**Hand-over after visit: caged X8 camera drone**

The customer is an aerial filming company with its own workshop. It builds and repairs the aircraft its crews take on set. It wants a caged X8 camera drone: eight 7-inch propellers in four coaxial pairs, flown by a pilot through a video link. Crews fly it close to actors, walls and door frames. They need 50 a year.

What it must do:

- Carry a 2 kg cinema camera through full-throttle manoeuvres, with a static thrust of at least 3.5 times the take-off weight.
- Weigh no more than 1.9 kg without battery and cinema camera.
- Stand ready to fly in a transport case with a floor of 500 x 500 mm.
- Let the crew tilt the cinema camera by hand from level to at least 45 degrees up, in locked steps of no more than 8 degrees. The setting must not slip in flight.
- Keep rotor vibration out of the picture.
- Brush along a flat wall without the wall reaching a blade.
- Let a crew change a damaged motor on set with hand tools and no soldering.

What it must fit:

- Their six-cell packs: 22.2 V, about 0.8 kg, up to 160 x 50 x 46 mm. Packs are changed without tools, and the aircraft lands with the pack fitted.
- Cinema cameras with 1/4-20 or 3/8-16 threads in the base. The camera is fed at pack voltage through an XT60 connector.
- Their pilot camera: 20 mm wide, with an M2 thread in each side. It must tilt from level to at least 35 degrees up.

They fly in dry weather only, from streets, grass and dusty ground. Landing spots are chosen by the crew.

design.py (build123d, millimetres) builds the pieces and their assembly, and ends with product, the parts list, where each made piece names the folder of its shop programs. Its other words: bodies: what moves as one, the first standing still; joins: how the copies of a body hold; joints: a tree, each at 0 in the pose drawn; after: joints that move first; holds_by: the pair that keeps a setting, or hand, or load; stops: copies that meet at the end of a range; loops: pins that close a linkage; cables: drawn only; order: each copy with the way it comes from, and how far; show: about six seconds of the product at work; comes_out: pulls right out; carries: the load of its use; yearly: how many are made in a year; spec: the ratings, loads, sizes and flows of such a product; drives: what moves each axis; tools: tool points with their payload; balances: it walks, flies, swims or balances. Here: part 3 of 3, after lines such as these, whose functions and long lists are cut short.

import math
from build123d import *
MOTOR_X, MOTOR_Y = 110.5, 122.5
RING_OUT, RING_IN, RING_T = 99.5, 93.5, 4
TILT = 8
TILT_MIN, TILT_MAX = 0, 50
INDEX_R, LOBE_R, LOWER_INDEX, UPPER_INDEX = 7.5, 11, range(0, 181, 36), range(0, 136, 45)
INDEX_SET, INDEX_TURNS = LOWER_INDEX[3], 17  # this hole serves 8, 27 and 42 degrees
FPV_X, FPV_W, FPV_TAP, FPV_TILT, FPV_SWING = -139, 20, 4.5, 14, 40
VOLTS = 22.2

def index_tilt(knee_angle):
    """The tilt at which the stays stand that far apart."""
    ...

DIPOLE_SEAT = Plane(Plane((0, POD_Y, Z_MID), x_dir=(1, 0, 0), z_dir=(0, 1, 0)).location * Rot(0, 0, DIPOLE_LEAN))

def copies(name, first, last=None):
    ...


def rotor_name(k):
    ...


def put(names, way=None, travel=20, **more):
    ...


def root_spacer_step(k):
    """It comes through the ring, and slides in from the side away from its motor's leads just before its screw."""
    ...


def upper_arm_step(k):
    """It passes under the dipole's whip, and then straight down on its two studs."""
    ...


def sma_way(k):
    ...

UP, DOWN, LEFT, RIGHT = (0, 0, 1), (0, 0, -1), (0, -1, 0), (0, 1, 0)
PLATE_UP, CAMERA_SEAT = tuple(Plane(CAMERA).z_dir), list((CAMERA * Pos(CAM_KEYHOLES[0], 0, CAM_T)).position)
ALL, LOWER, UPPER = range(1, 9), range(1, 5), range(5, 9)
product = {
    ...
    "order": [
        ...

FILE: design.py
        # The dipoles are tied on and plugged into the receiver while the bay is open
        *[put([f"Dipole-{k}"], path=[[0, 50 * side, 0], [-190 * side * DIPOLE_SEAT.y_dir.X, 0, -190 * DIPOLE_SEAT.y_dir.Z]]) for k, side in ((1, -1), (2, 1))],
        put(copies("Cable tie", 9, 12), in_place="tied"),
        put(["Nose panel-1", "Tail panel-1"], UP, 50),
        put(["Battery lead tie-1"], in_place="tied"),
        put(["Foam tape-2"], UP),
        put(["Satellite receiver-1", "Satellite patch-1"], UP),
        put(["Plus plug-1", "Minus plug-1"], (1, 0, 0), 50),
        {"group": "nose", "steps": [put(["Pilot camera-1", "Pilot lens-1"]),
                                    *[put([f"{name}-{k}"], way) for k, way in ((1, LEFT), (2, RIGHT)) for name in ("Cheek", "Pilot washer", "Pilot screw")]]},
        put(["@nose"], UP, 55),
        put(copies("Cage standoff", 1, 12), UP),
        put(copies("Ring screw", 1, 12), DOWN),
        *[step for k, first in ((1, 13), (2, 19)) for step in (
            {"group": f"guard {k}", "steps": [put([f"Guard-{k}"]), put(copies("Cage standoff", first, first + 5), UP), put(copies("Guard screw", first, first + 5), DOWN)]},
            put([f"@guard {k}"], UP, 40))],
        put(copies("Guard screw", 1, 12), UP),
        {"group": "top", "steps": [
            put(["Deck-1"]),
            put([*copies("Press nut", 1, 4), "Outlet-1"], DOWN),
            put(copies("Outlet screw", 1, 2), UP),
            put(copies("Lug spacer", 9, 16), UP),
            put(copies("Lug washer", 1, 8), DOWN),
            put([*copies("Lug screw", 9, 16), "Front bushing screw-1"], DOWN, 30)]},
        put(["@top"], UP, 50),
        put(copies("Deck screw", 1, 8), UP),
        {"group": "mount", "steps": [
            put(["Subframe-1"]),
            put(copies("Tilt block", 1, 3), UP),
            put(copies("Block screw", 1, 3), DOWN),
            put(copies("Tilt block", 5, 6), UP),
            put(["Hinge screw-1"], LEFT, 35),
            put(["Hinge screw-2"], RIGHT, 35),
            put(["Pivot nut-3"], RIGHT, 12),
            put(["Pivot nut-4"], LEFT, 12),
            put(copies("Lower gel", 1, 4), DOWN, 8),
            put(copies("Upper gel", 1, 4), UP, 6),
            put(copies("Bushing sleeve", 1, 4), DOWN, 12)]},
        put(["@mount"], UP, 30),
        put(copies("Bushing washer", 1, 4), UP),
        put([*copies("Bushing screw", 1, 3), "Front bushing nut-1"], UP),
        {"group": "stays", "steps": [
            put(["Lower stay-1"]),
            *[put([name], RIGHT) for name in ("Upper stay-1", "Pivot washer-3", "Knee screw-1", "Index screw-1", "Tilt block-4")],
            *[put([name], LEFT, 25) for name in ("Pivot nut-2", "Pivot washer-2", "Stay screw-1")],
            put(["Pivot nut-1"], RIGHT)]},
        put(["@stays"], UP, 30),
        put(["Pivot washer-1"], LEFT),
        put(["Foot screw-1"], LEFT),
        *[step for k in UPPER for step in (upper_arm_step(k), root_spacer_step(k), put([f"Root screw-{k - 4}"], UP, 30))],
        put(copies("Lug nut", 9, 16) + copies("Ring screw", 13, 24), UP, 30),
        put(copies("Post tie", 1, 8), in_place="tied"),
        put(copies("Motor plug", 1, 8), DOWN, 50),
        put(["Camera plate-1"], PLATE_UP),
        put(copies("Block screw", 4, 6), PLATE_UP),
        *[put([f"Antenna {part}-{k}" for part in ("plug", "stem", "element", "head")], sma_way(k), 15) for k in (1, 2)],
    ],
    "show": [
        {"move": {"index screw": 360 * INDEX_TURNS}, "seconds": 0.5},
        {"move": {"camera tilt": TILT_MAX - TILT, "pilot tilt": FPV_SWING - FPV_TILT}, "seconds": 1},
        {"move": {"camera tilt": index_tilt(INDEX_SET - UPPER_INDEX[1]) - TILT, "pilot tilt": 12}, "seconds": 0.7},
        {"move": {"index screw": 0}, "seconds": 0.5},
        {"move": {rotor_name(k): 360 for k in ALL}, "seconds": 0.8, "steady": True},
        {"move": {rotor_name(k): 3240 for k in ALL}, "seconds": 3, "steady": True},
    ],
    "spec": {
        "grams": 1500,  # estimate: the middle of the mass budget, without battery and cinema camera
        "size": [2 * (MOTOR_X + RING_OUT), 2 * (MOTOR_Y + RING_OUT), None],
        "volts": VOLTS,
        "loads": [{"on": "Motor base-5", "newtons": 25, "way": UP}, {"on": "Camera plate-1", "newtons": 84, "way": DOWN, "at": CAMERA_SEAT}],
    },
}
